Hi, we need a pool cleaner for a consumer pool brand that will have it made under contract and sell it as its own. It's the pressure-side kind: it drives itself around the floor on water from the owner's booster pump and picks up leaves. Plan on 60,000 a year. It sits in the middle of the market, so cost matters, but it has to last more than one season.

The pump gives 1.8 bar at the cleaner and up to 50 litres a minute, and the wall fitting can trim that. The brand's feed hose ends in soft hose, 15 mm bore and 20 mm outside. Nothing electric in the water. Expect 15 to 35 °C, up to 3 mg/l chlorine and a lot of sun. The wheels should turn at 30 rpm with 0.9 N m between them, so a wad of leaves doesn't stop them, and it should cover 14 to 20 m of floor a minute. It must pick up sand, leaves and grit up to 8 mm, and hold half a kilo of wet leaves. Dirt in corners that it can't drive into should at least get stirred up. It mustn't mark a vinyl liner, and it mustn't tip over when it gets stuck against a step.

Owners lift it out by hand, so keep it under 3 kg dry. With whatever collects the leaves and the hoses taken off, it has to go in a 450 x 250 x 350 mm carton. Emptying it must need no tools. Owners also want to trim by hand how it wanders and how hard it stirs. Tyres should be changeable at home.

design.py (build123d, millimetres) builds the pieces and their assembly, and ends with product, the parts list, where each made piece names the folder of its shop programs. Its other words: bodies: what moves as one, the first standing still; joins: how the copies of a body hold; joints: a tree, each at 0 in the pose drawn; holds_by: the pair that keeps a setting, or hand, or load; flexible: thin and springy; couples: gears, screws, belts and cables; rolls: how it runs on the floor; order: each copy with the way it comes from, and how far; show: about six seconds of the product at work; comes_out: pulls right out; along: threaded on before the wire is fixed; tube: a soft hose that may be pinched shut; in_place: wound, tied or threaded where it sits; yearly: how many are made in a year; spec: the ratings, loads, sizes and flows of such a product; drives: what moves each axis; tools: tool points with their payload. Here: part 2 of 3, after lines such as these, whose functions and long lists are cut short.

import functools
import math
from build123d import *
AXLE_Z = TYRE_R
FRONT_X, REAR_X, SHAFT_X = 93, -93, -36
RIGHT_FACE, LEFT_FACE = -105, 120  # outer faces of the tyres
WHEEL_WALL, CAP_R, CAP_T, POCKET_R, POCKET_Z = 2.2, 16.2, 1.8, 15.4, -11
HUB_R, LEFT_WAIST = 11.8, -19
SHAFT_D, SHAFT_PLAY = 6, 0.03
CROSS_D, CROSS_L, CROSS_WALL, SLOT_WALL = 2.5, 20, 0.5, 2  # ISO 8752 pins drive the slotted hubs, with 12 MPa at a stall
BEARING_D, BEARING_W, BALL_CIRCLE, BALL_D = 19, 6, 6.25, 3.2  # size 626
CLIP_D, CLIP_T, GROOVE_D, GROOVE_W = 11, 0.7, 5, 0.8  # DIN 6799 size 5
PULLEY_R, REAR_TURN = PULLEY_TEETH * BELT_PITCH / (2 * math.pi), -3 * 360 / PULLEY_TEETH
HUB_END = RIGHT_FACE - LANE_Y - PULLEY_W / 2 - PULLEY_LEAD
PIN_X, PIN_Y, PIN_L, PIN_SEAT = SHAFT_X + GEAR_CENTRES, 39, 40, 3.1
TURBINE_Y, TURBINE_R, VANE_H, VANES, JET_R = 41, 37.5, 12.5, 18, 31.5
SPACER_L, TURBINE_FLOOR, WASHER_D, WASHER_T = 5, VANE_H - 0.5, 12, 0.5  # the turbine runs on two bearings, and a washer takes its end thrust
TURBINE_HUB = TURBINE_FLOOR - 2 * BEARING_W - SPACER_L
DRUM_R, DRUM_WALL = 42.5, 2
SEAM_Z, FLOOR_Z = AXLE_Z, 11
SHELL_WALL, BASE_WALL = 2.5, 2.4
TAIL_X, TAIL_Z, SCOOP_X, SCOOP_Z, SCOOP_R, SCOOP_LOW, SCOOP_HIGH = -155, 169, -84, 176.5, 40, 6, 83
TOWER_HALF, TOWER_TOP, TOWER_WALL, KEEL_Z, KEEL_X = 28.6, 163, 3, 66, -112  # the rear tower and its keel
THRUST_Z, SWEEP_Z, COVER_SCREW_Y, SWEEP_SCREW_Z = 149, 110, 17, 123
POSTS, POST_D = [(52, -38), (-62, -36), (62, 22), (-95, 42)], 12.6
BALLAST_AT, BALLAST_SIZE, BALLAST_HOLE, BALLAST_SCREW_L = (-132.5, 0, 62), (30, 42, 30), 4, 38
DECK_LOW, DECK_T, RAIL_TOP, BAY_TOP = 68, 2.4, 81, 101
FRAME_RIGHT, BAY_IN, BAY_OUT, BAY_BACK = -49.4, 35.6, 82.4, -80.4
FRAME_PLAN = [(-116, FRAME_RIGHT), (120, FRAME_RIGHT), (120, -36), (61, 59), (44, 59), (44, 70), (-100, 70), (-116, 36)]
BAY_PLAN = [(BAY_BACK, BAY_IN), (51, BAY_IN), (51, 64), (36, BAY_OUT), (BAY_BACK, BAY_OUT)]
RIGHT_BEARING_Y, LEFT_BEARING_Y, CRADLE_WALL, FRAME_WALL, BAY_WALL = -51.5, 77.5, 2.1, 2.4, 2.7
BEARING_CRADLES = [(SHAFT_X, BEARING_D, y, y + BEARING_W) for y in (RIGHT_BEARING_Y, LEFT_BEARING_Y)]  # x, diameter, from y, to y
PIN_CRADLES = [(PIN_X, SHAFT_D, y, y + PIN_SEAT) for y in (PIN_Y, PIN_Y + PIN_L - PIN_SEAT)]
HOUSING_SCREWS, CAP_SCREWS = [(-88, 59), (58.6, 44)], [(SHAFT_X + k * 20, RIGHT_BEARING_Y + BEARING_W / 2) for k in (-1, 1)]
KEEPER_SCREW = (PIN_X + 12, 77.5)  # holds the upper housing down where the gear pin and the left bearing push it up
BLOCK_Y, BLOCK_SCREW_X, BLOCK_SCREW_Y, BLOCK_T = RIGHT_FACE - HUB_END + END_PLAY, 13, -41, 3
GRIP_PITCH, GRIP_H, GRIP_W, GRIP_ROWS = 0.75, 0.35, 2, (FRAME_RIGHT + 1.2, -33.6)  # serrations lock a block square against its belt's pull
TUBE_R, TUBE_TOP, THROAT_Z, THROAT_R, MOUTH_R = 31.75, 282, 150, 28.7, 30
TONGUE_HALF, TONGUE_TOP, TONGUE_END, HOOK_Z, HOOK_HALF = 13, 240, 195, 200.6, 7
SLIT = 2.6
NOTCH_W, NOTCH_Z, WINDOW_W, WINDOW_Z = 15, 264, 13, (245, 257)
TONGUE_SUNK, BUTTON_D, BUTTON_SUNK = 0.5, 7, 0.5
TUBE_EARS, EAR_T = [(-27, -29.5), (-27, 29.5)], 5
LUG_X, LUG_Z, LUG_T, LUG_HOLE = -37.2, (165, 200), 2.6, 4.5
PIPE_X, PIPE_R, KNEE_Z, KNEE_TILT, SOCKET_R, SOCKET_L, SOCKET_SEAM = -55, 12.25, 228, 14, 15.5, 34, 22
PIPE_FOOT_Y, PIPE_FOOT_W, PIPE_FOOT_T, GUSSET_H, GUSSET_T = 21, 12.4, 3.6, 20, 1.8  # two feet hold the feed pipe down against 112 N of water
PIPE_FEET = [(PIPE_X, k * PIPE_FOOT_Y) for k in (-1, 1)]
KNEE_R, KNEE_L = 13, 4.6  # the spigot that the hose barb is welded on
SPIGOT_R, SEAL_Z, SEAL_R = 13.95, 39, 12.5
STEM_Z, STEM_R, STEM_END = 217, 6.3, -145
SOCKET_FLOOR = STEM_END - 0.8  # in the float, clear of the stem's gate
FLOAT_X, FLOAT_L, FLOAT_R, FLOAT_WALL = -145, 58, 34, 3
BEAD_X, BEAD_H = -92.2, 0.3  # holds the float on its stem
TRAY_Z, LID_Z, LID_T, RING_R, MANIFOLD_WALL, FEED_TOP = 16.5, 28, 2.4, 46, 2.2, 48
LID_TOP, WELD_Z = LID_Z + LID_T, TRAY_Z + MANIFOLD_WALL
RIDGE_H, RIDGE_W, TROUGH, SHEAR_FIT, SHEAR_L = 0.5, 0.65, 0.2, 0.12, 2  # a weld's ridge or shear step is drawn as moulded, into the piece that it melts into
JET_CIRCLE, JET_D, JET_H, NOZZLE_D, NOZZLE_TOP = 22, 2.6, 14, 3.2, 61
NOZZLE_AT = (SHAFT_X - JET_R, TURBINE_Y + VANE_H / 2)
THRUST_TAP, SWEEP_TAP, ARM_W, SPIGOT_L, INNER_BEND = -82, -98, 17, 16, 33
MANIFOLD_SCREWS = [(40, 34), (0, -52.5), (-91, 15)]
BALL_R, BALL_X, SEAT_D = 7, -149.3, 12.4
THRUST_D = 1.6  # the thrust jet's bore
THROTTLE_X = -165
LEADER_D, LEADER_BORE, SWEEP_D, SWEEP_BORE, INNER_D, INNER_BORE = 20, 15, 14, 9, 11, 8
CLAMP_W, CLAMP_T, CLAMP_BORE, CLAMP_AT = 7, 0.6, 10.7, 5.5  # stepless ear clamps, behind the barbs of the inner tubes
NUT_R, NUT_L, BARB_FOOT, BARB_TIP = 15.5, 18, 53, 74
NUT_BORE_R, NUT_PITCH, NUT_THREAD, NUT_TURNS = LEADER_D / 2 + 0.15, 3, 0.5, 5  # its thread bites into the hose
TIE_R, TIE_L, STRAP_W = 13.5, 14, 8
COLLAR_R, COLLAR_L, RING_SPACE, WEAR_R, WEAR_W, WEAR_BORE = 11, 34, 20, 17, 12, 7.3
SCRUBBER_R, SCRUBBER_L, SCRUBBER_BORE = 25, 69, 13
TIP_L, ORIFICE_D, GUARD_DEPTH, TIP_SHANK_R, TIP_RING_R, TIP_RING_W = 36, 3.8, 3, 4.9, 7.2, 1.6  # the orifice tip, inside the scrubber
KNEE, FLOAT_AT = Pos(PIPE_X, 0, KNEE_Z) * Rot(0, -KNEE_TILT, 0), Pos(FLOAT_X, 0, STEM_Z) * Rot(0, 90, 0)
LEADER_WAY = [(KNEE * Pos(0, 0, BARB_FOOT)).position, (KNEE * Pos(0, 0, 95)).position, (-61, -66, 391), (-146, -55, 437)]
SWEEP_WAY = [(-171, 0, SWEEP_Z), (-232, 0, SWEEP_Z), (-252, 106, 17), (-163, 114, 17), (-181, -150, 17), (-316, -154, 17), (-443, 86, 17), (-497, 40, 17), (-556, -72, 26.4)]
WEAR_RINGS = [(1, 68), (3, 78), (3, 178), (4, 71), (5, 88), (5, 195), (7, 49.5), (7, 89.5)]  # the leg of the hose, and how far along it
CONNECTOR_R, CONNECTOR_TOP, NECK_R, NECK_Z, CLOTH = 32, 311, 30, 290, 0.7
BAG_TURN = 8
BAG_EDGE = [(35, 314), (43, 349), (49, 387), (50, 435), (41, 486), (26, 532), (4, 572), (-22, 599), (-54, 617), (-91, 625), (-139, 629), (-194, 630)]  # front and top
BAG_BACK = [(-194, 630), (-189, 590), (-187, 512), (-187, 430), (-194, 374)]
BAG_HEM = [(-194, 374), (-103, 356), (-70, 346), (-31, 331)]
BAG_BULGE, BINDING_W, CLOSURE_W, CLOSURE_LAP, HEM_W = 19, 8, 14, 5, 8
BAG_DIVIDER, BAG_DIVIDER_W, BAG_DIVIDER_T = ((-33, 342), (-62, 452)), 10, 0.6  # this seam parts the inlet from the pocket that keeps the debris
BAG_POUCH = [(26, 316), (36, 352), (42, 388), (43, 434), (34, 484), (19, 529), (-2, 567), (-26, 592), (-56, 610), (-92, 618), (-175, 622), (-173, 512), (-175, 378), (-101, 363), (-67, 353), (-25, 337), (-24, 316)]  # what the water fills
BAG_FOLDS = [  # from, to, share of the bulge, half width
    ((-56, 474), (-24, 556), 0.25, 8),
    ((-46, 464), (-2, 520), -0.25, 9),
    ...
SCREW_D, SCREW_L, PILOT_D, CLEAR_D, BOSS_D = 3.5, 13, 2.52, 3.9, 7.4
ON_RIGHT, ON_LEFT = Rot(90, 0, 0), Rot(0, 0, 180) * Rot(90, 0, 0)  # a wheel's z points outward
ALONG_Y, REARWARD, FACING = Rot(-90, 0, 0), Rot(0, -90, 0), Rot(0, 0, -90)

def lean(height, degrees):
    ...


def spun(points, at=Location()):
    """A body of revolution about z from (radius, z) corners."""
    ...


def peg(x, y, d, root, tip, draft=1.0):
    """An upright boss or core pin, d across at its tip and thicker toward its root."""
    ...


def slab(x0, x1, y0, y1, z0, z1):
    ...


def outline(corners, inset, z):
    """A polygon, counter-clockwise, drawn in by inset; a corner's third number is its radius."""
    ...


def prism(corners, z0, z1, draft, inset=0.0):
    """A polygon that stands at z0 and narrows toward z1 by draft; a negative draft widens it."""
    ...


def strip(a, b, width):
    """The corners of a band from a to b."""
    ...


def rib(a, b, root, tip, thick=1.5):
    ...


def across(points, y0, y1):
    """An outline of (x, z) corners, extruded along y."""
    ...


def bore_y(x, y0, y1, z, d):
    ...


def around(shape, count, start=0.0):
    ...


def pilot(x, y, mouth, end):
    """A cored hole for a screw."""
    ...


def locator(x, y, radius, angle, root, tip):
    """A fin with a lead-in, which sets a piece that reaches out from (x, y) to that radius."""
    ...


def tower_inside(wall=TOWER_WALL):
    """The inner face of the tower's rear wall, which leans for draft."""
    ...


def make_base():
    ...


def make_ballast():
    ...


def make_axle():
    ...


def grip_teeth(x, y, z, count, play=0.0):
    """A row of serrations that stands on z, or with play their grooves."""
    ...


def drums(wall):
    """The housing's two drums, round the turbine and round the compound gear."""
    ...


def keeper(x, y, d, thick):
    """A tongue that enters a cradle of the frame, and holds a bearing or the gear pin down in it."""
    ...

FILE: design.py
def turbine_housing(seat, way):
    """The half that lies on the frame at the height seat, above it (way 1) or below it."""
    inset = BAY_WALL - lean(seat - DECK_LOW, 0.6) + 1.7
    with BuildPart() as half:
        add(drums(0))
        split(bisect_by=Plane.XY.offset(seat), keep=Keep.TOP if way > 0 else Keep.BOTTOM)
        add(prism(BAY_PLAN, seat, seat + way * DRUM_WALL, 2))
        add([peg(*p, 9, seat, seat + way * DRUM_WALL, 2) for p in HOUSING_SCREWS])
        add([prism(strip(p, (p[0] - math.copysign(9, p[0]), p[1]), 8), seat, seat + way * DRUM_WALL, 2) for p in HOUSING_SCREWS])
        add(drums(DRUM_WALL), mode=Mode.SUBTRACT)
        add([peg(x, y, 2.2, seat, seat - way * 3, 9) for x, y in ((BAY_PLAN[1][0] - inset, BAY_IN + inset), (BAY_BACK + inset, BAY_OUT - inset))])  # pilots, in two corners of the bay
        add([peg(*p, CLEAR_D, seat - 3, seat + 3, 0) for p in HOUSING_SCREWS], mode=Mode.SUBTRACT)
        add([prism(strip((SHAFT_X + dx, 44), (SHAFT_X + dx, 62), 5), AXLE_Z + way * 35, AXLE_Z + way * 45, -2) for dx in (-9, 0, 9)], mode=Mode.SUBTRACT)  # vents for the spent water
    return half.part


@functools.cache
def make_upper_housing():
    with BuildPart() as half:
        add(turbine_housing(BAY_TOP, 1))
        add([keeper(x, (y0 + y1) / 2 + 0.1, d, 2.2) for x, d, y0, y1 in (BEARING_CRADLES[1], *PIN_CRADLES)])
        add(peg(*KEEPER_SCREW, CLEAR_D, BAY_TOP - 3, BAY_TOP + 3, 0), mode=Mode.SUBTRACT)
    return half.part


@functools.cache
def make_lower_housing():
    with BuildPart() as half:
        add(turbine_housing(DECK_LOW, -1))
        add(peg(*NOZZLE_AT, 9, 50, DECK_LOW - DRUM_WALL - 0.5, 2), mode=Mode.SUBTRACT)
    return half.part


# Frame


def cradle_slot(x, d, y0, y1):
    """A round seat along y that is open upward, with a lead-in at its rim."""
    r, flare = d / 2 + 0.02, lean(BAY_TOP - AXLE_Z, 0.6)
    right, left = ([Vector(x + k * u, y0 - 1, z) for u, z in ((r, AXLE_Z), (r + flare, BAY_TOP - 0.6), (r + flare + 0.5, BAY_TOP), (r + flare + 0.5, BAY_TOP + 1))] for k in (1, -1))
    rim = right + left[::-1]
    section = Face(Wire([Edge.make_three_point_arc(left[0], (x, y0 - 1, AXLE_Z - r), right[0]), *(Edge.make_line(a, b) for a, b in zip(rim, rim[1:]))]))
    return Solid.extrude(section, (0, y1 - y0 + 2, 0)) & prism(strip((x, y0 - 0.05), (x, y1 + 0.05), d + 4), AXLE_Z - r - 1, BAY_TOP + 1, -0.6)


def cradle_hollow(x, d, y0, y1):
    """Cores a cradle out from below."""
    return prism(strip((x, y0), (x, y1), d), DECK_LOW - 1, AXLE_Z - 0.42 * d - 1.2, 1) - bore_y(x, y0 - 1, y1 + 1, AXLE_Z, d + 2 * CRADLE_WALL)


@functools.cache
def make_frame():
    top, cradles = DECK_LOW + DECK_T, BEARING_CRADLES + PIN_CRADLES
    ribs = [((-72, -48.5), (-72, 36.5)), ((72, -48.5), (72, 39.5)), ((33, 0), (96, 0)), ((0, -48.5), (0, -33)), ((SHAFT_X, -44), (SHAFT_X, -15)), ((SHAFT_X, 15), (SHAFT_X, 36.5)), ((-115, PIPE_FOOT_Y), (-72, PIPE_FOOT_Y))]
    ribs += [((x, y), end) for x, y in TUBE_EARS for end in ((SHAFT_X, y), (0.83 * x, 0.83 * y))]
    ribs += [*(((-72, y), (SHAFT_X, y)) for _, y in PIPE_FEET), (PIPE_FEET[0], POSTS[1]), (PIPE_FEET[1], (PIPE_X, 36.5))]
    blocks = [(x + k * BLOCK_SCREW_X, BLOCK_SCREW_Y) for x in (FRONT_X, REAR_X) for k in (-1, 1)]
    diagonal = math.degrees(math.atan2(POSTS[3][1] - POSTS[0][1], POSTS[3][0] - POSTS[0][0]))
    with BuildPart() as frame:
        add(prism(FRAME_PLAN, DECK_LOW, RAIL_TOP, 0.6))
        add(prism(FRAME_PLAN, top, RAIL_TOP + 1, -0.6, FRAME_WALL), mode=Mode.SUBTRACT)
        add(prism(BAY_PLAN, DECK_LOW, BAY_TOP, 0.6))
        add([rib(a, b, top - 1, RAIL_TOP) for a, b in ribs])
        add([rib((k * 72, GRIP_ROWS[1]), (end, GRIP_ROWS[1]), top - 1, RAIL_TOP, GRIP_W + 0.2) for k, end in ((-1, -115), (1, 117))])
        add([tooth for x in (FRONT_X, REAR_X) for y in GRIP_ROWS for tooth in grip_teeth(x, y, RAIL_TOP, 21)])
        add(peg(0, 0, 2 * TUBE_R + 4.4, top - 1, RAIL_TOP - 1) - prism(strip((0, 20), (0, 40), 36), DECK_LOW, RAIL_TOP, -1))
        add([peg(*p, BOSS_D, top - 1, RAIL_TOP) for p in blocks + POSTS + TUBE_EARS + PIPE_FEET])
        add([peg(*p, BOSS_D, DECK_LOW, BAY_TOP, 0.6) for p in HOUSING_SCREWS + CAP_SCREWS])
        add([rib(p, (p[0] - math.copysign(8.8, p[0]), p[1]), top - 1, BAY_TOP - 1) for p in HOUSING_SCREWS])
        add([rib(*CAP_SCREWS, DECK_LOW, BAY_TOP - 1, 2), *(rib((SHAFT_X + k * 10.8, FRAME_RIGHT + 3), (SHAFT_X + k * 10.8, FRAME_RIGHT + 13), top - 1, BAY_TOP - 6) for k in (-1, 1))])
        add(prism(BAY_PLAN, DECK_LOW - 1, BAY_TOP + 1, -0.6, BAY_WALL), mode=Mode.SUBTRACT)
        add(peg(*KEEPER_SCREW, BOSS_D, DECK_LOW, BAY_TOP, 0.6))
        # The gear train is built on the bench, and drops into four cradles
        add([prism(strip((x, y0 - CRADLE_WALL), (x, y1 + CRADLE_WALL), d + 2 * BAY_WALL), DECK_LOW, BAY_TOP, 0.6) for x, d, y0, y1 in cradles])
        add([*(cradle_slot(*c) for c in BEARING_CRADLES), cradle_slot(PIN_X, SHAFT_D, PIN_Y, PIN_Y + PIN_L), *(cradle_hollow(*c) for c in cradles)], mode=Mode.SUBTRACT)
        add([*(cradle_slot(x, d - 3.6, y0 - 3, y1 + 3) for x, d, y0, y1 in BEARING_CRADLES), cradle_slot(SHAFT_X, 2 * HUB_R + 2.4, BAY_IN - 1, BAY_IN + 4)], mode=Mode.SUBTRACT)
        add([peg(0, 0, 2 * TUBE_R + 0.4, RAIL_TOP + 0.5, DECK_LOW - 1), peg(PIPE_X, 0, 2 * SPIGOT_R + 2, RAIL_TOP + 1, DECK_LOW - 1)], mode=Mode.SUBTRACT)
        add(prism(strip((-110, 0), (PIPE_X, 0), 19), DECK_LOW - 1, RAIL_TOP + 1, -1), mode=Mode.SUBTRACT)  # the way for the inner tubes
        add([peg(*p, d, top + 1, DECK_LOW - 1) for p, d in (((53, -15), 20), ((-92, -21), 12), ((-83, 28.5), 9), ((84, -15), 14))], mode=Mode.SUBTRACT)  # lets trapped air out
        add([pilot(*p, RAIL_TOP + 0.5, DECK_LOW) for p in blocks + TUBE_EARS + PIPE_FEET], mode=Mode.SUBTRACT)
        add([hole for p in POSTS for hole in (pilot(*p, DECK_LOW, RAIL_TOP), peg(*p, PILOT_D, DECK_LOW, DECK_LOW + 0.8, 45))], mode=Mode.SUBTRACT)
        add([pilot(*p, z, z + way * (SCREW_L + 1)) for p in (*HOUSING_SCREWS, *CAP_SCREWS, KEEPER_SCREW) for z, way in ((DECK_LOW, 1), (BAY_TOP, -1))], mode=Mode.SUBTRACT)
        add([locator(*p, POST_D / 2, diagonal + turn, DECK_LOW, DECK_LOW - 4) for p, turns in ((POSTS[0], (0, 120, 240)), (POSTS[3], (90, 270))) for turn in turns])  # set it on two of the base's posts
    return frame.part


def make_shaft_bush():
    """A plain bush of the bearings' size for the drive shaft's right end, where a jammed front wheel pushes with 103 N. Both faces are cored out."""
    r, bore, w = BEARING_D / 2, SHAFT_D / 2 + 0.05, BEARING_W
    with BuildPart() as bush:
        add(spun([(bore, 0), (5.1, 0), (5.15, 2), (r - 2.25, 2), (r - 2.2, 0), (r - 0.03, 0), (r, 1), (r, w - 1), (r - 0.03, w), (r - 2.2, w), (r - 2.25, w - 2), (5.15, w - 2), (5.1, w), (bore, w)]))
    return bush.part


def make_bearing_cap():
    """Closes the cradle of the drive shaft's bush."""
    x, d, y0, y1 = BEARING_CRADLES[0]
    with BuildPart() as cap:
        with BuildSketch(Plane.XY.offset(BAY_TOP)):
            with Locations((x, (y0 + y1) / 2)):
                SlotCenterToCenter(CAP_SCREWS[1][0] - CAP_SCREWS[0][0], 9.4)
            with Locations(CAP_SCREWS):
                Circle(CLEAR_D / 2, mode=Mode.SUBTRACT)
        extrude(amount=DECK_T)
        add([keeper(x, y, d, 1.8) for y in (y0 + 0.8, y1 - 0.8)])
    return cap.part


# Water ways


def manifold_body(inset, z0, z1, draft=1):
    """The ring round the intake with its three arms and two spurs; inset at the weld, and widening upward by draft."""
    fade = lambda z: inset + 0.2 + lean(WELD_Z - z, draft)
    disc = lambda x, y, r: spun([(0, z0), (r - fade(z0), z0), (r - fade(z1), z1), (0, z1)], Pos(x, y))
    band = lambda a, b, width: Solid.make_loft([outline([(*p, width / 2 - 0.5) for p in strip(a, b, width)], fade(z), z) for z in (z0, z1)], ruled=True)
    with BuildPart() as body:
        add(spun([(MOUTH_R + fade(z0), z0), (RING_R - fade(z0), z0), (RING_R - fade(z1), z1), (MOUTH_R + fade(z1), z1)]))
        add(around(band((JET_CIRCLE - 5, 0), (RING_R - 3, 0), 10), 3, 60))
        add([disc(PIPE_X, 0, 17), band((SWEEP_TAP - 8, 0), (PIPE_X, 0), ARM_W), band((PIPE_X - 2, 0), (NOZZLE_AT[0] - 1.6, NOZZLE_AT[1] + 7.3), 15)])
    return body.part


def manifold_band(outer, inner, z0, z1, draft):
    """A ridge that follows the manifold's outline between two insets, and narrows upward by draft."""
    return manifold_body(outer, z0, z1, -draft) - manifold_body(inner, z0 - 0.1, z1 + 0.02, draft)


@functools.cache
def make_manifold_tray():
    """The manifold's floor. It is flat underneath, so that the welding horn bears 2 mm from the whole seam."""
    floor, middle, half = WELD_Z - TROUGH, MANIFOLD_WALL / 2 + 0.1, RIDGE_W / 2 - lean(TROUGH, 30)
    with BuildPart() as tray:
        add(manifold_body(0, TRAY_Z, WELD_Z))
        add(manifold_body(0.5, floor, WELD_Z + 1), mode=Mode.SUBTRACT)  # takes the flash
        add(manifold_band(middle - half, middle + half, floor, floor + RIDGE_H, 30))  # the energy director
        add(manifold_band(MANIFOLD_WALL + 0.1, MANIFOLD_WALL + 1.4, floor, WELD_Z + 1.5, 4))  # the tongue that locates it for welding
    return tray.part


def spigot(z):
    """The (radius, z) corners of a barbed spigot for an inner tube, from its root to its tip; the barb stretches the bore by 18%."""
    r = INNER_BORE / 2
    return [(r + 0.2, z), (r + 0.2, z + SPIGOT_L - 5.6), (r + 0.7, z + SPIGOT_L - 5.5), (r + 0.7, z + SPIGOT_L - 5), (r - 0.3, z + SPIGOT_L)]


@functools.cache
def make_manifold_lid():
    z, jet_top = LID_TOP - 1, LID_TOP + JET_H
    with BuildPart() as lid:
        add(manifold_body(0, WELD_Z, LID_TOP))
        add([peg(*p, 9.4, LID_TOP, LID_Z) for p in MANIFOLD_SCREWS])
        add([prism(strip(p, q, 9), LID_TOP, LID_Z, 1) for p, q in zip(MANIFOLD_SCREWS, [(32, 27.2), (0, -43), (MANIFOLD_SCREWS[2][0], 6)])])
        add(manifold_body(MANIFOLD_WALL, WELD_Z - 1, LID_Z, -1), mode=Mode.SUBTRACT)
        add(spun([(TUBE_R - 0.45, z), (TUBE_R + 2, z), (TUBE_R + 1.8, z + 9), (TUBE_R + 0.2, z + 9), (TUBE_R - 0.3, z + 8)]))  # the vacuum tube's socket
        add(spun([(0, z), (16.7, z), (16.4, FEED_TOP), (0, FEED_TOP)], Pos(PIPE_X, 0)))
        add(around(peg(JET_CIRCLE, 0, 5.6, z, jet_top, 5), 3, 60))
        add(peg(*NOZZLE_AT, 6.4, z, NOZZLE_TOP, 4))
        add([spun([(0, z), *spigot(z + 1), (0, z + 1 + SPIGOT_L)], Pos(x, 0)) for x in (THRUST_TAP, SWEEP_TAP)])
        add(spun([(0, LID_Z - 1), (10.5, LID_Z - 1), (10.5, LID_TOP), (SPIGOT_R + 0.08, LID_TOP), (SPIGOT_R + 0.24, FEED_TOP - 1.5), (SPIGOT_R + 1, FEED_TOP), (0, FEED_TOP)], Pos(PIPE_X, 0)), mode=Mode.SUBTRACT)
        add(around(peg(JET_CIRCLE, 0, JET_D, LID_Z - 2, jet_top, 2.2), 3, 60), mode=Mode.SUBTRACT)
        add([peg(*NOZZLE_AT, NOZZLE_D, LID_Z, NOZZLE_TOP, 3.2), *(peg(x, 0, 5, LID_Z, LID_TOP + SPIGOT_L, 0.75) for x in (THRUST_TAP, SWEEP_TAP))], mode=Mode.SUBTRACT)
        add([peg(*p, CLEAR_D, LID_Z - 1, LID_TOP + 1, 0) for p in MANIFOLD_SCREWS], mode=Mode.SUBTRACT)
    return lid.part


def tube_bore():
    """A slight venturi: two cores meet at the throat."""
    return spun([(0, LID_TOP), (THROAT_R + 1.1, LID_TOP), (THROAT_R, THROAT_Z), (THROAT_R + 1.2, TUBE_TOP), (0, TUBE_TOP)])


def side_opening(width, z0, z1, way):
    """A window that the mould's half on that side forms."""
    return prism([(-width / 2, z0), (width / 2, z0), (width / 2, z1), (-width / 2, z1)], way * -26, way * -36, -1).moved(Rot(90, 0, 0))


def ear_face(y):
    """The top of the tube's ear at y, which falls outward for draft."""
    return Plane((0, y, RAIL_TOP + EAR_T), z_dir=(0, math.copysign(0.01, y), 1))


@functools.cache
def make_vacuum_tube():
    r, foot, ear_top = TUBE_R, LID_TOP + 0.6, RAIL_TOP + EAR_T
    with BuildPart() as tube:
        add(spun([(0, foot), (r - 0.55, foot), (r, ear_top), (r, NOTCH_Z - 0.6), (r + 0.2, NOTCH_Z), (r + 0.2, TUBE_TOP - 0.5), (r - 0.3, TUBE_TOP), (0, TUBE_TOP)]))
        for x, y in TUBE_EARS:
            ear = peg(x, y, 10, ear_top + 1, RAIL_TOP) + prism(strip((x, y), (0.7 * x, 0.7 * y), 10), ear_top + 1, RAIL_TOP, 1)
            add(ear.split(ear_face(y), Keep.BOTTOM))
        add(prism([(-41.8, LUG_Z[0] - 9), (-r + 1, LUG_Z[0] - 9), (-r + 1, LUG_Z[1] + 9), (-41.8, LUG_Z[1] + 9)], 0, LUG_T, 2).moved(Rot(90, 0, 0)))
        add(spun([(r - TONGUE_SUNK, TONGUE_END - 1), (r + 1, TONGUE_END - 1), (r + 1, TONGUE_TOP), (r - TONGUE_SUNK, TONGUE_TOP)]) & slab(0, 40, -TONGUE_HALF - 1, TONGUE_HALF + 1, 190, 245), mode=Mode.SUBTRACT)  # the latch tongue lies sunk
        hook = [(r - 1, HOOK_Z - 0.55), (r + 1.7, HOOK_Z + 0.4), (r + 1.7, HOOK_Z + 1), (r - 0.7, HOOK_Z + 6)]  # its sloping underside still catches a shell that sits high
        grips = [[(r - 1, z - 1.4), (r + 0.7, z - 0.4), (r + 0.7, z + 0.4), (r - 1, z + 1.4)] for z in (HOOK_Z + 8, HOOK_Z + 11.5, HOOK_Z + 15)]
        add([spun(points) & slab(0, 40, -half, half, 190, 240) for points, half in [(hook, HOOK_HALF), *((g, TONGUE_HALF - 2) for g in grips)]])
        add(tube_bore(), mode=Mode.SUBTRACT)
        with BuildSketch(Plane.YZ.offset(20)):  # frees the latch tongue
            with Locations((0, TONGUE_TOP)):
                Rectangle(2 * (TONGUE_HALF + SLIT), TONGUE_TOP - TONGUE_END + SLIT, align=(Align.CENTER, Align.MAX))
                Rectangle(2 * TONGUE_HALF, TONGUE_TOP - TONGUE_END, align=(Align.CENTER, Align.MAX), mode=Mode.SUBTRACT)
        extrude(amount=20, mode=Mode.SUBTRACT)
        for way in (-1, 1):
            add([side_opening(NOTCH_W, NOTCH_Z, TUBE_TOP + 2, way), side_opening(WINDOW_W, *WINDOW_Z, way)], mode=Mode.SUBTRACT)
        add([*(bore_y(LUG_X, -4, 1, z, LUG_HOLE) for z in LUG_Z), *(peg(*p, CLEAR_D, RAIL_TOP - 1, ear_top + 1, 0) for p in TUBE_EARS)], mode=Mode.SUBTRACT)
    return tube.part


def pipe_bores():
    """The long core from below and the short one from above."""
    waist, at = KNEE_Z - 15, Pos(PIPE_X, 0)
    return spun([(0, LID_TOP + 1), (10.6, LID_TOP + 1), (8.8, waist), (0, waist)], at), spun([(0, waist), (8.8, waist), (10.1, KNEE_Z - 2), (10.4, KNEE_Z + 12), (0, KNEE_Z + 12)], at)


def stem_radius(x):
    return STEM_R - lean(PIPE_X - 30 - x, 0.55)


def float_bead(play):
    """The ring in the float's socket, or with play its groove in the stem; z counts from the float's middle."""
    r, z = stem_radius(BEAD_X), BEAD_X - FLOAT_X
    return spun([(r + 0.3, z - 0.9 - play), (r - BEAD_H - play / 2, z - 0.3 - play), (r - BEAD_H - play / 2, z + 0.3 + play), (r + 0.3, z + 1.9 + play)])


def pipe_foot():
    """A gusseted foot toward +y, about the pipe's axis; its screw lies in an open slot."""
    half, root, tip, top = PIPE_FOOT_W / 2, 10, PIPE_FOOT_Y + 5.5, RAIL_TOP + PIPE_FOOT_T
    outward = lambda corners, y0, y1, at: Solid.make_loft([outline(corners, lean(y - at, 0.6), -y) for y in (y0, y1)], ruled=True).moved(Rot(90, 0, 0))
    with BuildPart() as foot:
        add(outward([(-half, RAIL_TOP), (half, RAIL_TOP), (half, top + GUSSET_H), (-half, top + GUSSET_H)], root, tip, PIPE_FOOT_Y))
        split(bisect_by=Plane((0, tip, top + 1), z_dir=(0, -GUSSET_H, root - tip)))
        add(Solid.make_loft([outline([(GUSSET_T - half, top), (half - GUSSET_T, top), (half - GUSSET_T, top + 30), (GUSSET_T - half, top + 30)], lean(PIPE_FOOT_Y - y, 0.6), -y) for y in (root, tip)], ruled=True).moved(Rot(90, 0, 0)), mode=Mode.SUBTRACT)
        with BuildSketch(Plane.XY.offset(RAIL_TOP - 1)):
            with Locations((0, PIPE_FOOT_Y)):
                Circle(CLEAR_D / 2)
                Polygon((-CLEAR_D / 2, 0), (CLEAR_D / 2, 0), (CLEAR_D / 2 + 0.1, 7), (-CLEAR_D / 2 - 0.1, 7), align=None)
        extrude(amount=PIPE_FOOT_T + 2, mode=Mode.SUBTRACT)
    return foot.part


@functools.cache
def make_feed_pipe():
    foot = LID_TOP + 1
    with BuildPart() as pipe:
        add(spun([(0, foot), (SPIGOT_R - 0.8, foot), (SPIGOT_R, foot + 1.2), (SPIGOT_R, SEAL_Z - 1.45), (SEAL_R, SEAL_Z - 1.35), (SEAL_R, SEAL_Z + 1.35), (SPIGOT_R, SEAL_Z + 1.45), (SPIGOT_R, FEED_TOP + 4), (13.1, FEED_TOP + 6), (13.1, 128), (PIPE_R + 0.2, 136), (PIPE_R, KNEE_Z - 3.2), (0, KNEE_Z - 3.2)], Pos(PIPE_X, 0)))
        add([side.moved(Pos(PIPE_X, 0)) for side in around(pipe_foot(), 2)])
        step = [(KNEE_R + SHEAR_FIT, 0), (KNEE_R + SHEAR_FIT, SHEAR_L + 0.3), (KNEE_R - 0.08, SHEAR_L + 0.5)]  # the barb's spin weld
        add(spun([(0, -10), (9.5, -10), (14.2, -1.2), (14.2, -0.08), *step, (KNEE_R - 0.1, KNEE_L), (KNEE_R - 0.6, KNEE_L + 0.5), (0, 6)], KNEE))
        add(spun([(0, 9), (stem_radius(PIPE_X - 9), 9), (stem_radius(STEM_END), PIPE_X - STEM_END - 1.2), (2.6, PIPE_X - STEM_END), (0, PIPE_X - STEM_END)], Pos(PIPE_X, 0, STEM_Z) * REARWARD))
        add([prism(strip((x - 2.8, STEM_Z), (x + 2.8, STEM_Z), 4.4), way * 1.2, way * 8, -1).moved(Rot(90, 0, 0)) for x in (STEM_END + 5.5 + 8.6 * k for k in range(9)) for way in (-1, 1)], mode=Mode.SUBTRACT)  # cores out the float stem
        add(float_bead(0.1).moved(FLOAT_AT), mode=Mode.SUBTRACT)
        add(prism([(PIPE_X + 10, LUG_Z[0] - 6), (LUG_X + 2, LUG_Z[0] - 6), (LUG_X + 2, LUG_Z[1] + 6), (PIPE_X + 10, LUG_Z[1] + 6)], 0, -2.4, 2).moved(Rot(90, 0, 0)))
        add([peg(0, 0, BOSS_D - 0.4, 0, 11).moved(Pos(LUG_X, 0, z) * ALONG_Y) for z in LUG_Z])
        add([*pipe_bores(), *(pilot(0, 0, 12, -0.5).moved(Pos(LUG_X, 0, z) * ALONG_Y) for z in LUG_Z)], mode=Mode.SUBTRACT)
    return pipe.part


BARB_BORE = [(0, 0), (KNEE_R + 0.3, 0), (KNEE_R, 0.3), (KNEE_R - 0.32, SOCKET_L - 2.4), (6.8, SOCKET_L - 0.6), (5.6, BARB_TIP), (0, BARB_TIP)]


@functools.cache
def make_hose_barb():  # a piece of its own, spin-welded on the pipe's knee
    z, r = SOCKET_L, LEADER_BORE / 2
    with BuildPart() as barb:
        add(spun([(0, 0), (SOCKET_R - 0.3, 0), (SOCKET_R - 0.3, SOCKET_SEAM), (SOCKET_R + 0.1, SOCKET_SEAM + 0.1), (SOCKET_R + 0.1, z - 0.6), (SOCKET_R - 0.8, z + 0.2), (9.6, z + 1.8), (9.4, BARB_FOOT - 0.3), (r + 0.1, BARB_FOOT), (r + 0.1, BARB_TIP - 6.3), (r + 0.7, BARB_TIP - 6), (r - 0.3, BARB_TIP), (0, BARB_TIP)]))
        add(spun(BARB_BORE), mode=Mode.SUBTRACT)
    return barb.part


@functools.cache
def make_hose_nut():
    r, start = NUT_BORE_R, (NUT_L - NUT_TURNS * NUT_PITCH) / 2
    ridge = Face(Wire.make_polygon([(r + out, 0, start + up) for out, up in ((0.3, -1.1), (0.05 - NUT_THREAD, -0.2), (-NUT_THREAD, 0.2), (0.3, 0.8))]))
    turn = Solid.sweep(ridge, Wire([Edge.make_helix(NUT_PITCH, NUT_PITCH, r, (0, 0, start))]), is_frenet=True)
    with BuildPart() as nut:
        add(spun([(r + 0.5, 0), (NUT_R - 2.4, 0), (NUT_R - 2, 4), (NUT_R, 4), (NUT_R - 0.2, NUT_L - 0.8), (NUT_R - 1, NUT_L), (NUT_R - 2, NUT_L), (NUT_R - 2.2, 7), (r + 1.7, 7), (r + 1.5, NUT_L), (r - 0.15, NUT_L), (r + 0.2, 0.4)]))
        add(around(rib((r + 0.8, 0), (NUT_R - 1.5, 0), 6, NUT_L - 0.5, 1.4), 8))
        for k in range(NUT_TURNS):
            add(turn.moved(Pos(0, 0, k * NUT_PITCH)))
    return nut.part


def float_section(inset):
    a, b = FLOAT_L - inset, FLOAT_R - inset
    return Edge.make_spline([(b * math.cos(t) ** 0.88, 0, a * math.sin(t) ** 0.88) for t in (0, 0.3, 0.6, 0.9, 1.2, 1.42)] + [(0, 0, a)], [(-0.015, 0, 1), (-1, 0, 0)])


def float_dome(inset):
    curve = float_section(inset)
    return Solid.revolve(Face(Wire([curve, Edge.make_line(curve @ 1, (0, 0, 0)), Edge.make_line((0, 0, 0), curve @ 0)])), 360, Axis.Z)


@functools.cache
def make_float_nose():
    depth = FLOAT_X + FLOAT_L - SOCKET_FLOOR  # the socket for the stem
    with BuildPart() as half:
        add(float_dome(0))
        add(float_dome(FLOAT_WALL), mode=Mode.SUBTRACT)
        add(spun([(FLOAT_R - FLOAT_WALL - 1, -1), (FLOAT_R - 1, -1), (FLOAT_R - 1.05, 2.2), (FLOAT_R - FLOAT_WALL - 1, 2.2)]), mode=Mode.SUBTRACT)
        add(peg(0, 0, 2 * stem_radius(SOCKET_FLOOR) + 4, FLOAT_L, FLOAT_L - depth - FLOAT_WALL, 0.55) & float_dome(FLOAT_WALL / 2).fuse(peg(0, 0, 30, 1, -9, 0)))
        add(peg(0, 0, 2 * stem_radius(SOCKET_FLOOR) - 0.06, FLOAT_L + 1, FLOAT_L - depth, 0.55), mode=Mode.SUBTRACT)
        add(float_bead(0))
    return half.part


@functools.cache
def make_float_tail():
    with BuildPart() as half:
        add(float_dome(0))
        add(spun([(0, 1.6), (FLOAT_R - 0.5, 1.6), (FLOAT_R + 0.3, 1.1), (FLOAT_R + 0.3, 0), (0, 0)]))  # the weld's bead
        add(spun([(0, 0), (FLOAT_R - 1.06, 0), (FLOAT_R - 1.12, -2), (0, -2)]))
        add([float_dome(FLOAT_WALL), peg(0, 0, 2 * (FLOAT_R - FLOAT_WALL), -3, 0, 0)], mode=Mode.SUBTRACT)
    return half.part


@functools.cache
def make_thrust_nozzle():
    with BuildPart() as nozzle:
        Sphere(BALL_R)
        add(spun([(0, 0), (3.75, 0), (3.75, 5), (3.5, 22), (3, 22.5), (0, 22.5)]))
        add(spun([(0, -BALL_R), (3.25, -BALL_R), (3.1, 0), (2, 5), (THRUST_D / 2, 22.5), (0, 22.5)]), mode=Mode.SUBTRACT)
    return nozzle.part


SEAL_BACK = 5.7  # from the ball's centre to the floor of its socket
OUTLET_AT = Pos(TAIL_X + TOWER_WALL - lean(SWEEP_Z - SEAM_Z, 0.57), 0, SWEEP_Z) * Rot(0, 90, 0)
OUTLET_TIP, OUTLET_FOOT, OUTLET_EAR_W, OUTLET_EAR_T, OUTLET_EAR_TOP = -41, 3.6, 16, 3.2, SWEEP_SCREW_Z + 4.5


def over_outlet_ear():
    """The step by which the socket's tail clears the sweep outlet's ear."""
    corners = [(SWEEP_Z - OUTLET_EAR_TOP - 0.6, -6), (0, -6), (0, 6), (SWEEP_Z - OUTLET_EAR_TOP - 0.6, 6)]
    return prism(corners, OUTLET_EAR_T, -2, -5).moved(OUTLET_AT)


@functools.cache
def make_thrust_socket():
    at, floor, tail = Pos(BALL_X, 0, THRUST_Z) * Rot(0, 90, 0), SEAL_BACK + 2.2, THRUST_Z - SWEEP_SCREW_Z
    with BuildPart() as socket:
        add(spun([(0, -4), (9.7, -4), (9.4, floor - 0.2), *spigot(floor), (0, floor + SPIGOT_L)], at))
        add([peg(0, k * COVER_SCREW_Y, BOSS_D, -4, 6).moved(at) for k in (-1, 1)])
        add([prism(strip((0, -COVER_SCREW_Y), (0, COVER_SCREW_Y), 7), -4, -1, 1).moved(at), rib((0, -COVER_SCREW_Y), (0, COVER_SCREW_Y), -2, 5, 1.8).moved(at)])
        add([rib((8, 0), (tail, 0), -4, 7, 3.4).moved(at), peg(tail, 0, BOSS_D, -4, 8.5).moved(at)])  # its tail takes the outlet's screw, so that it stays when the cover is off
        add([over_outlet_ear(), pilot(tail, 0, -4, 8.5).moved(at)], mode=Mode.SUBTRACT)
        add(spun([(0, -5), (BALL_R + 0.8, -5), (BALL_R + 0.55, 2), (BALL_R + 0.08, 3.5), (BALL_R + 0.05, SEAL_BACK), (4.6, SEAL_BACK), (2.7, floor - 0.8), (2.5, floor + SPIGOT_L), (0, floor + SPIGOT_L)], at), mode=Mode.SUBTRACT)
        add([pilot(0, k * COVER_SCREW_Y, -4, 6).moved(at) for k in (-1, 1)], mode=Mode.SUBTRACT)
        split(bisect_by=tower_inside())
    return socket.part


OUTLET_BORES = [[(0, OUTLET_TIP), (2.9, OUTLET_TIP), (2.4, -4), (0, -4)], [(0, -4), (2.4, -4), (2.7, OUTLET_FOOT + SPIGOT_L), (0, OUTLET_FOOT + SPIGOT_L)]]
THROTTLE_SEAT = SWEEP_Z - 11


def outlet_screw_hole():
    return peg(SWEEP_Z - SWEEP_SCREW_Z, 0, CLEAR_D, OUTLET_FOOT + 1, -1).moved(OUTLET_AT)


@functools.cache
def make_sweep_outlet():
    r, x, neck = SWEEP_BORE / 2, OUTLET_AT.position.X, SWEEP_WAY[0][0] - OUTLET_AT.position.X
    with BuildPart() as outlet:
        add(spun([(0, OUTLET_TIP), (r - 0.4, OUTLET_TIP), (r + 0.75, OUTLET_TIP + 5), (r + 0.25, OUTLET_TIP + 5.3), (r + 0.25, neck), (5.9, neck + 0.3), (6, 0), (8.5, 0.1), (8.5, OUTLET_FOOT - 1), *spigot(OUTLET_FOOT), (0, OUTLET_FOOT + SPIGOT_L)], OUTLET_AT))
        ear = [(x - 0.05, SWEEP_Z + 5), (x + OUTLET_EAR_T, SWEEP_Z + 5), (x + OUTLET_EAR_T, OUTLET_EAR_TOP), (x - 0.17, OUTLET_EAR_TOP)]
        add(Solid.make_loft([outline(ear, lean(abs(y), 0.6), y) for y in (-OUTLET_EAR_W / 2, 0, OUTLET_EAR_W / 2)], ruled=True).moved(Rot(90, 0, 0)))
        add(peg(THROTTLE_X, 0, 8.4, SWEEP_Z, THROTTLE_SEAT, 0))
        add([*(spun(points, OUTLET_AT) for points in OUTLET_BORES), outlet_screw_hole()], mode=Mode.SUBTRACT)
        add(peg(THROTTLE_X, 0, 4, THROTTLE_SEAT - 1, SWEEP_Z, 0), mode=Mode.SUBTRACT)  # tapped M4
    return outlet.part


# Hoses


def hose_path(way, radii):
    points, edges = [Vector(p) for p in way], []
    start = points[0]
    for a, b, c, radius in zip(points, points[1:], points[2:], radii):
        u, v = (b - a).normalized(), (c - b).normalized()
        reach = radius * math.tan(math.acos(u.dot(v)) / 2)
        edges += [Edge.make_line(start, b - u * reach), Edge.make_tangent_arc(b - u * reach, u, b + v * reach)]
        start = b + v * reach
    return Wire([*edges, Edge.make_line(start, points[-1])])


def along(way, leg, distance):
    """A place on a straight leg of a hose, with z along it; a negative distance counts from the leg's end."""
    a, b = Vector(way[leg]), Vector(way[leg + 1])
    return Plane((a if distance >= 0 else b) + (b - a).normalized() * distance, z_dir=b - a).location

def make_hose(way, radii, outside, bore):
    with BuildPart() as hose:
        with BuildSketch(Plane(along(way, 0, 0))):
            Circle(outside / 2)
            Circle(bore / 2, mode=Mode.SUBTRACT)
        sweep(path=hose_path(way, radii))
    return hose.part


@functools.cache
def make_hose_collar():
    half, r = COLLAR_L / 2, SWEEP_D / 2
    with BuildPart() as collar:
        with BuildSketch(Plane.XZ) as section:
            side = [(r - 0.1, half), (r + 1.3, half), (r + 1.5, half - 4), (COLLAR_R - 0.25, half - 8)]
            Polygon(*((x, -z) for x, z in side), (COLLAR_R, 0), *side[::-1], (r - 0.25, 0), align=None)
            fillet(section.vertices().group_by(Axis.X)[-2], 5)
        revolve(axis=Axis.Z)
    return collar.part


@functools.cache
def make_wear_ring():
    with BuildPart() as ring:
        with BuildSketch(Plane.XZ):
            with Locations((WEAR_R - 3.3, 0)):
                SlotOverall(WEAR_W, 6.6, rotation=90)
            with Locations((WEAR_BORE, 0)):
                RectangleRounded(5, 5.4, 0.5, align=(Align.MIN, Align.CENTER))
        revolve(axis=Axis.Z)
    return ring.part


ORIFICE_Z = TIP_L - GUARD_DEPTH
TIP_BORE = [(0, -18), (2.9, -18), (2.45, ORIFICE_Z - 3), (ORIFICE_D / 2, ORIFICE_Z - 1), (0, ORIFICE_Z - 1)]
GUARD_BORE = [(0, ORIFICE_Z - 1), (ORIFICE_D / 2, ORIFICE_Z - 1), (ORIFICE_D / 2, ORIFICE_Z - 0.4), (4.6, ORIFICE_Z), (5.2, TIP_L), (0, TIP_L)]


@functools.cache
def make_orifice_tip():
    """The orifice lies in a shallow guard at the far end, so that its jet leaves free and whips the hose. Rings on the shank carry the scrubber."""
    r, head = SWEEP_BORE / 2, TIP_L - 6
    barb = [(0, -18), (r - 0.4, -18), (r + 0.6, -13), (r + 0.1, -12.7), (r + 0.1, 0)]
    rings = [(TIP_RING_R, 0.1), (TIP_RING_R, TIP_RING_W), (TIP_SHANK_R, TIP_RING_W + 0.2)]  # the first stops the hose
    for z in (head / 3, 2 * head / 3):
        rings += [(TIP_SHANK_R, z - 0.2), (TIP_RING_R, z), (TIP_RING_R, z + TIP_RING_W), (TIP_SHANK_R, z + TIP_RING_W + 0.2)]
    guard = [(TIP_SHANK_R, head), (8, head + 0.3), (8, head + 1.7), (6.8, TIP_L), (0, TIP_L)]
    with BuildPart() as tip:
        with BuildSketch(Plane.XZ) as section:
            Polygon(*barb, *rings, *guard, align=None)
            fillet(section.vertices().filter_by(lambda corner: math.isclose(corner.X, TIP_SHANK_R)), 1)
        revolve(axis=Axis.Z)
        add([spun(TIP_BORE), spun(GUARD_BORE)], mode=Mode.SUBTRACT)
    return tip.part


@functools.cache
def make_scrubber():
    """A sleeve cut from open-cell foam of 30 kg/m3: it floods, and lies on the floor with the hose."""
    with BuildPart() as foam:
        with BuildSketch():
            Circle(SCRUBBER_R)
            Circle(SCRUBBER_BORE / 2, mode=Mode.SUBTRACT)
        extrude(amount=SCRUBBER_L)
    return foam.part


# Bag


def connector_bores():
    return spun([(0, NECK_Z - 2), (NECK_R - 0.1, NECK_Z - 2), (NECK_R + 0.15, CONNECTOR_TOP), (0, CONNECTOR_TOP)]), spun([(0, 238), (27.9, 238), (27.4, NECK_Z - 2), (0, NECK_Z - 2)])


@functools.cache
def make_bag_connector():
    r, low = THROAT_R + 0.75, WINDOW_Z[0] - 3
    with BuildPart() as connector:
        add(spun([(0, TUBE_TOP - 5.5), (r - 2.5, TUBE_TOP - 5.5), (r - 0.3, TUBE_TOP - 5.3), (r + 0.25, TUBE_TOP - 4), (r + 0.3, TUBE_TOP), (CONNECTOR_R - 0.5, TUBE_TOP + 0.1), (CONNECTOR_R, TUBE_TOP + 0.6), (CONNECTOR_R, CONNECTOR_TOP), (0, CONNECTOR_TOP)]))
        for way in (-1, 1):  # a leg with its catch, which a fingertip presses in through the tube's window
            add(spun([(0, low), (r - 0.5, low), (r, low + 3), (r + 0.1, TUBE_TOP - 3), (0, TUBE_TOP - 3)]) & side_opening(NOTCH_W - 1.4, low - 1, TUBE_TOP, way))
            add(spun([(0, WINDOW_Z[0] + 1), (r - 0.2, WINDOW_Z[0] + 1), (r + 1.1, WINDOW_Z[1] - 4), (r + 1.1, WINDOW_Z[1] - 0.5), (0, WINDOW_Z[1] - 0.3)]) & side_opening(WINDOW_W - 3, WINDOW_Z[0], WINDOW_Z[1] + 1, way))
            add(spun([(0, -BUTTON_SUNK), (BUTTON_D / 2 - 1.2, -BUTTON_SUNK), (BUTTON_D / 2 + 1.2, BUTTON_SUNK), (0, BUTTON_SUNK)], Pos(0, way * (r + 0.7), sum(WINDOW_Z) / 2) * Rot(-100 * way, 0, 0)), mode=Mode.SUBTRACT)  # a dimple for the fingertip
        add(connector_bores(), mode=Mode.SUBTRACT)
    return connector.part


def make_bag_ring():
    r = NECK_R - CLOTH
    with BuildPart() as ring:
        add(spun([(r - 1.5, NECK_Z - 2), (r - 0.4, NECK_Z - 2), (r - 0.08, NECK_Z), (r + 0.1, CONNECTOR_TOP - 3), (r - 1.75, CONNECTOR_TOP - 3)]))
    return ring.part


def bag_curve(points):
    return Edge.make_spline([(x, z, 0) for x, z in points])


def bag_outline():
    """The flat of a panel, with the height along y; its rear edge ends under the closure's tape."""
    neck = [BAG_HEM[-1], (-33, BAG_EDGE[0][1]), BAG_EDGE[0]]
    bag = Face(Wire([*(bag_curve(points) for points in (BAG_EDGE, BAG_BACK, BAG_HEM)), *(Edge.make_line((*a, 0), (*b, 0)) for a, b in zip(neck, neck[1:]))]))
    rear = bag_curve([(x + CLOSURE_W - CLOSURE_LAP, z) for x, z in BAG_BACK])
    rim = [rear @ 1, rear @ 1 + (0, -20), rear @ 1 + (-30, -20), rear @ 0 + (-30, 20), rear @ 0 + (0, 20), rear @ 0]
    return (bag - Face(Wire([rear, *(Edge.make_line(a, b) for a, b in zip(rim, rim[1:]))]))).face()


def bag_bulge(x, z):
    """How far the filled cloth stands off the seams: full in the middle, flat at the bindings and the divider, with its folds."""

    def gap(a, b):
        dx, dz = b[0] - a[0], b[1] - a[1]
        t = max(0, min(1, ((x - a[0]) * dx + (z - a[1]) * dz) / (dx * dx + dz * dz)))
        return math.hypot(x - a[0] - t * dx, z - a[1] - t * dz)

    seams = list(zip(BAG_POUCH, BAG_POUCH[1:] + BAG_POUCH))
    if not sum((a[1] > z) != (b[1] > z) and x < a[0] + (z - a[1]) * (b[0] - a[0]) / (b[1] - a[1]) for a, b in seams) % 2:
        return CLOTH
    depth = min(*(gap(a, b) for a, b in seams), max(gap(*BAG_DIVIDER) - 2, 0))
    fill = math.tanh(depth**3 / (depth**2 + 400) / 24)
    return CLOTH + fill * BAG_BULGE * math.prod(1 + height * math.exp(-((gap(a, b) / half) ** 2)) for a, b, height, half in BAG_FOLDS)


@functools.cache
def bag_cloth():
    rows = [Edge.make_spline([(x, z, bag_bulge(x, z)) for x in range(-200, 57, 8)], parameters=list(range(33))) for z in range(305, 670, 8)]
    return Shell.make_loft([Wire([row]) for row in rows]).face()


def bag_neck(inset, wall=None):
    """The round neck, which fades into the cloth; with a wall, one half of it."""
    side = [(r - inset, z, 0) for r, z in ((NECK_R - 0.08, NECK_Z), (NECK_R + 0.13, CONNECTOR_TOP), (27.5, 320), (25, 335), (22, 360), (18, 395), (7, 445))]
    back = [(x - wall, z, 0) for x, z, _ in side[::-1]] if wall else [(0, side[-1][1], 0), (0, NECK_Z, 0)]
    return Solid.revolve(Face(Wire.make_polygon(side + back)), 180 if wall else 360, Axis((0, 0, 0), (0, -1, 0)))


def under_cloth(depth):
    return Solid.extrude(bag_cloth().moved(Pos(0, 0, -depth)), (0, 0, -40))


@functools.cache
def make_right_panel():
    with BuildPart() as panel:
        add(Solid.extrude(bag_cloth(), (0, 0, -CLOTH)))
        extrude(bag_outline().moved(Pos(0, 0, -10)), 50, dir=(0, 0, 1), mode=Mode.INTERSECT)
        add(bag_neck(CLOTH / 2), mode=Mode.SUBTRACT)
        add(bag_neck(0, CLOTH) - (under_cloth(CLOTH / 2) & slab(-40, 40, BAG_EDGE[0][1] + 1, 460, -1, 40)))
    return panel.part


def make_left_panel():
    with BuildPart() as panel:
        add(make_right_panel())
        mirror(about=Plane.XY, mode=Mode.REPLACE)
    return panel.part


def edging(points, width, thick, start=0.0, end=1.0):
    """A tape that is folded over a seam of the bag."""
    curve = bag_curve(points)
    spots = [start + (end - start) * k / 24 for k in range(25)]
    outer, inner = ([curve @ t + Vector(0, 0, 1).cross(curve % t) * d + Vector(0, 0, -CLOTH - thick) for t in spots] for d in (-thick, width))
    band = Face(Wire([Edge.make_spline(outer), Edge.make_line(outer[-1], inner[-1]), Edge.make_spline(inner[::-1]), Edge.make_line(inner[0], outer[0])]))
    return Solid.extrude(band, (0, 0, 2 * (CLOTH + thick)))


def bag_seams():
    return Solid.extrude(bag_outline().moved(Pos(0, 0, -CLOTH)), (0, 0, 2 * CLOTH))


def make_binding():
    curve, beads = bag_curve(BAG_EDGE), 64
    with BuildPart() as tape:
        add(edging(BAG_EDGE, BINDING_W - 1, 1, 0.004))
        with Locations([curve @ (t := (k + 1) / (beads + 1)) + Vector(0, 0, 1).cross(curve % t) * 4.6 for k in range(beads)]):
            Sphere(3.1)  # the overlock stitch
        add(bag_seams(), mode=Mode.SUBTRACT)
    return tape.part


def closure_tape(side):
    """One half of the hook-and-loop closure. Each is sewn on its own panel only, so that the whole rear edge pulls open to empty the bag."""
    with BuildPart() as tape:
        add(edging(BAG_BACK, CLOSURE_W, 1, 0.04, 0.955))
        split(bisect_by=Plane.XY, keep=side)
        add(bag_seams(), mode=Mode.SUBTRACT)
    return tape.part


def make_hook_tape():
    return closure_tape(Keep.TOP)


def make_loop_tape():
    return closure_tape(Keep.BOTTOM)


def make_divider_tape():
    with BuildPart() as tape:
        with BuildSketch():
            Polygon(*strip(*BAG_DIVIDER, BAG_DIVIDER_W), align=None)
        extrude(amount=BAG_DIVIDER_T)
    return tape.part


def make_hem():
    with BuildPart() as tape:
        add(edging(BAG_HEM, HEM_W, 0.7, 0.002, 0.97))
        add(bag_seams(), mode=Mode.SUBTRACT)
    return tape.part


BAG = Rot(0, 0, BAG_TURN) * Rot(90, 0, 0)
BAG_NORMAL, LEADER_HEADING = Plane(BAG).z_dir, (Vector(LEADER_WAY[-1]) - Vector(LEADER_WAY[-2])).normalized()
LEADER_END = Plane(LEADER_WAY[-1], x_dir=LEADER_HEADING.cross(LEADER_HEADING.cross(BAG_NORMAL)), z_dir=LEADER_HEADING).location  # x points at the bag
EYE_X, EYE_T, EYE_LOW, EYE_TOP, STRAP_T = TIE_R + 1.8, 2.6, 3 - TIE_L, -4, 0.8  # the bar of the clip's eye
JAW_GAP, JAW_TURN = 14, 76  # the clip's open side


def clip_mouth():
    return prism([(0, -JAW_GAP / 2), (11, -JAW_GAP / 2), (16, -JAW_GAP / 2 - 2), (16, JAW_GAP / 2 + 2), (11, JAW_GAP / 2), (0, JAW_GAP / 2)], -TIE_L, 0.5, -1).rotate(Axis.Z, JAW_TURN)


@functools.cache
def make_bag_clip():
    """An open collar that snaps on the leader hose, with an eye for the bag's strap."""
    r = LEADER_D / 2
    with BuildPart() as clip:
        add(spun([(r - 0.2, -TIE_L), (TIE_R - 1.4, -TIE_L), (TIE_R - 1.1, EYE_LOW), (TIE_R, EYE_LOW), (TIE_R - 0.15, -0.6), (TIE_R - 0.7, 0), (r + 0.1, 0)]))
        add(prism([(*p, 1.5) for p in strip((r + 0.4, 0), (EYE_X + EYE_T, 0), STRAP_W + 1 + 2 * EYE_T)], EYE_LOW, EYE_TOP, 1))
        add([prism([(*p, 0.5) for p in strip((TIE_R + 0.2, 0), (EYE_X, 0), STRAP_W + 1)], EYE_LOW, 0, -1), clip_mouth()], mode=Mode.SUBTRACT)
    return clip.part


def make_bag_strap():
    """A loop of webbing through the clip's eye; its ends are sewn on the hook tape."""

    def on_bag(along, height):
        point = Vector(LEADER_WAY[-1]) + LEADER_HEADING * along
        spot = Plane(LEADER_END).to_local_coords(point + BAG_NORMAL * (height - point.dot(BAG_NORMAL)))
        return spot.X, spot.Z

    seam, t = CLOTH + 1, STRAP_T
    near, far = EYE_X - 0.1, EYE_X + EYE_T + 0.1
    inside = [on_bag(27, seam + t), (near, EYE_TOP + 0.3), (near, EYE_LOW - 0.1), (far, EYE_LOW - 0.1)]
    outside = [on_bag(35, seam), on_bag(35, seam + 2 * t), on_bag(27.5, seam + 2 * t), (near - t, EYE_TOP + 0.8), (near - t, EYE_LOW - 0.1 - t), (far + t / 2, EYE_LOW - 0.1 - t), on_bag(26.5, seam)]
    with BuildPart() as strap:
        add(across(outside, -STRAP_W / 2, STRAP_W / 2))
        add(across(inside, -STRAP_W, STRAP_W), mode=Mode.SUBTRACT)
    return strap.part


# Standard parts


def make_screw(length):
    with BuildPart() as screw:
        add(spun([(0, -length), (0.35, -length), (SCREW_D / 2, 2.8 - length), (SCREW_D / 2, 0), (3.3, 0), (3.3, 1.7), (2.25, 2.9), (0, 2.9)]))
        add([across([(-2, 3), (2, 3), (0.5, 1), (-0.5, 1)], -0.4, 0.4).rotate(Axis.Z, a) for a in (0, 90)], mode=Mode.SUBTRACT)
    return screw.part


def make_inner_ring():
    with BuildPart() as ring:
        with BuildSketch(Plane.XZ):
            Polygon((SHAFT_D / 2, 0), (BALL_CIRCLE - 1.15, 0), (BALL_CIRCLE - 1.15, BEARING_W), (SHAFT_D / 2, BEARING_W), align=None)
            with Locations((BALL_CIRCLE, BEARING_W / 2)):
                Circle(BALL_D / 2)
        revolve(axis=Axis.Z)
    return ring.part


def make_outer_ring():
    with BuildPart() as ring:
        with BuildSketch():
            Circle(BEARING_D / 2)
            Circle(BALL_CIRCLE + 1.15, mode=Mode.SUBTRACT)
        extrude(amount=BEARING_W)
        chamfer(ring.edges().filter_by(GeomType.CIRCLE), 0.2)
        with Locations((0, 0, BEARING_W / 2)):
            Torus(BALL_CIRCLE, BALL_D / 2 + 0.03, mode=Mode.SUBTRACT)
    return ring.part


def make_clip():
    with BuildPart() as clip:
        with BuildSketch():
            Circle(CLIP_D / 2)
            Circle(GROOVE_D / 2, mode=Mode.SUBTRACT)
            Polygon((0, -2.05), (2, -2.05), (6, -3), (6, 3), (2, 2.05), (0, 2.05), align=None, mode=Mode.SUBTRACT)
            with PolarLocations(2.6, 2, 115, 260):
                Circle(1.3, mode=Mode.SUBTRACT)
        extrude(amount=CLIP_T)
    return clip.part


def make_o_ring(bore, cord):
    with BuildPart() as ring:
        Torus((bore + cord) / 2, cord / 2)
    return ring.part


def make_pin():
    with BuildPart() as pin:
        Cylinder(SHAFT_D / 2, PIN_L, align=(Align.CENTER, Align.CENTER, Align.MIN))
        chamfer(pin.edges().filter_by(GeomType.CIRCLE), 0.6)
    return pin.part


def make_thumb_screw():
    with BuildPart() as screw:
        Cylinder(8, 3.5, align=(Align.CENTER, Align.CENTER, Align.MIN))
        chamfer(screw.edges().filter_by(GeomType.CIRCLE), 0.4)
        with PolarLocations(8, 24):
            Box(0.8, 0.8, 8, rotation=(0, 0, 45), mode=Mode.SUBTRACT)
        Cylinder(2, 12, align=(Align.CENTER, Align.CENTER, Align.MAX))
    return screw.part


def make_cross_pin():
    with BuildPart() as pin:
        Cylinder(CROSS_D / 2, CROSS_L)
        chamfer(pin.edges().filter_by(GeomType.CIRCLE), CROSS_WALL, CROSS_WALL / 2)
        Cylinder(CROSS_D / 2 - CROSS_WALL, CROSS_L, mode=Mode.SUBTRACT)
        Box(CROSS_D, 0.3, CROSS_L, align=(Align.MIN, Align.CENTER, Align.CENTER), mode=Mode.SUBTRACT)
    return pin.part


def make_thrust_washer():
    with BuildPart() as washer:
        with BuildSketch():
            Circle(WASHER_D / 2)
            Circle(SHAFT_D / 2 + 0.05, mode=Mode.SUBTRACT)
        extrude(amount=WASHER_T)
    return washer.part


def make_ear_clamp():
    r = CLAMP_BORE / 2
    with BuildPart() as clamp:
        with BuildSketch():
            Circle(r + CLAMP_T)
            with Locations((0, r + 1.4)):
                RectangleRounded(5, 2.8, 1)  # the pinched ear
                RectangleRounded(4, 1.4, 0.5, mode=Mode.SUBTRACT)
            Circle(r, mode=Mode.SUBTRACT)
        extrude(amount=CLAMP_W / 2, both=True)
    return clamp.part


def wheel_place(x, turn=0.0):
    return Pos(x, RIGHT_FACE, AXLE_Z) * ON_RIGHT * Rot(0, 0, turn)


WHEELS = [wheel_place(FRONT_X), wheel_place(REAR_X, REAR_TURN), Pos(SHAFT_X, LEFT_FACE, AXLE_Z) * ON_LEFT]
HOSE_END = along(SWEEP_WAY, len(SWEEP_WAY) - 2, -0.01)
COLLARS = sorted({(0, COLLAR_L / 2), *((leg, s + k * RING_SPACE) for leg, s in WEAR_RINGS for k in (-1, 1))})


def on_shaft(y, x=SHAFT_X):
    return Pos(x, y, AXLE_Z) * ALONG_Y


def in_groove(y, x):
    """A clip's place, with its jaws downward."""
    return on_shaft(y + (GROOVE_W - CLIP_T) / 2, x) * Rot(0, 0, 90)


if __name__ == "__main__":
    screw, long_screw, clip, clamp = make_screw(SCREW_L), make_screw(BALLAST_SCREW_L), make_clip(), make_ear_clamp()
    inner_ring, outer_ring = make_inner_ring(), make_outer_ring()
    axle, cross_pin, panel, divider_tape = make_axle(), make_cross_pin(), make_right_panel(), make_divider_tape()
    bearings = [*(wheel * Pos(0, 0, z) for wheel in WHEELS[:2] for z in (POCKET_Z - BEARING_W, HUB_END)), *(on_shaft(y) for y in (LEFT_BEARING_Y, TURBINE_Y + TURBINE_FLOOR - BEARING_W, TURBINE_Y + TURBINE_HUB))]
    blocks = [Pos(x, BLOCK_Y, AXLE_Z) for x in (FRONT_X, REAR_X)]
    thrust_way, sweep_way = ([(x, 0, LID_TOP), (x, 0, z), (end, 0, z)] for x, z, end in ((THRUST_TAP, THRUST_Z, BALL_X + SEAL_BACK + 2.2), (SWEEP_TAP, SWEEP_Z, OUTLET_AT.position.X + OUTLET_FOOT)))
    upside_down = Rot(180, 0, 0)

    assembly = Compound(children=[
        Location() * make_base(),  # Base-1
        Pos(BALLAST_AT) * make_ballast(),  # Ballast-1
        Pos(BALLAST_AT) * Pos(0, 0, BALLAST_SIZE[2]) * long_screw,  # Ballast screw-1
        Location() * make_manifold_tray(),  # Manifold tray-1
        Location() * make_manifold_lid(),  # Manifold lid-1
        *[Pos(*p, LID_TOP) * screw for p in MANIFOLD_SCREWS],  # Screw
        Pos(BALL_X, 0, THRUST_Z) * REARWARD * make_thrust_nozzle(),  # Thrust nozzle-1
        Pos(BALL_X + SEAL_BACK - 0.9, 0, THRUST_Z) * REARWARD * make_o_ring(10, 2),  # Nozzle seal-1
        Location() * make_thrust_socket(),  # Thrust socket-1
        Location() * make_sweep_outlet(),  # Sweep outlet-1
        Pos(TAIL_X, 0, SWEEP_SCREW_Z) * REARWARD * screw,  # Screw
        Pos(THROTTLE_X, 0, THROTTLE_SEAT - 2.1) * upside_down * make_thumb_screw(),  # Sweep adjusting screw-1
        Location() * make_hose(thrust_way, [INNER_BEND], INNER_D, INNER_BORE),  # Thrust tube-1
        Location() * make_hose(sweep_way, [INNER_BEND], INNER_D, INNER_BORE),  # Sweep tube-1
        *[along(way, leg, s) * clamp for way in (thrust_way, sweep_way) for leg, s in ((0, CLAMP_AT), (1, -CLAMP_AT))],  # Ear clamp
        Location() * make_frame(),  # Frame-1
        *[Pos(*p, DECK_LOW - BASE_WALL) * upside_down * screw for p in POSTS],  # Screw
        *[place * inner_ring for place in bearings],  # Bearing inner ring
        *[place * outer_ring for place in bearings],  # Bearing outer ring
        on_shaft(RIGHT_BEARING_Y) * make_shaft_bush(),  # Shaft bush-1
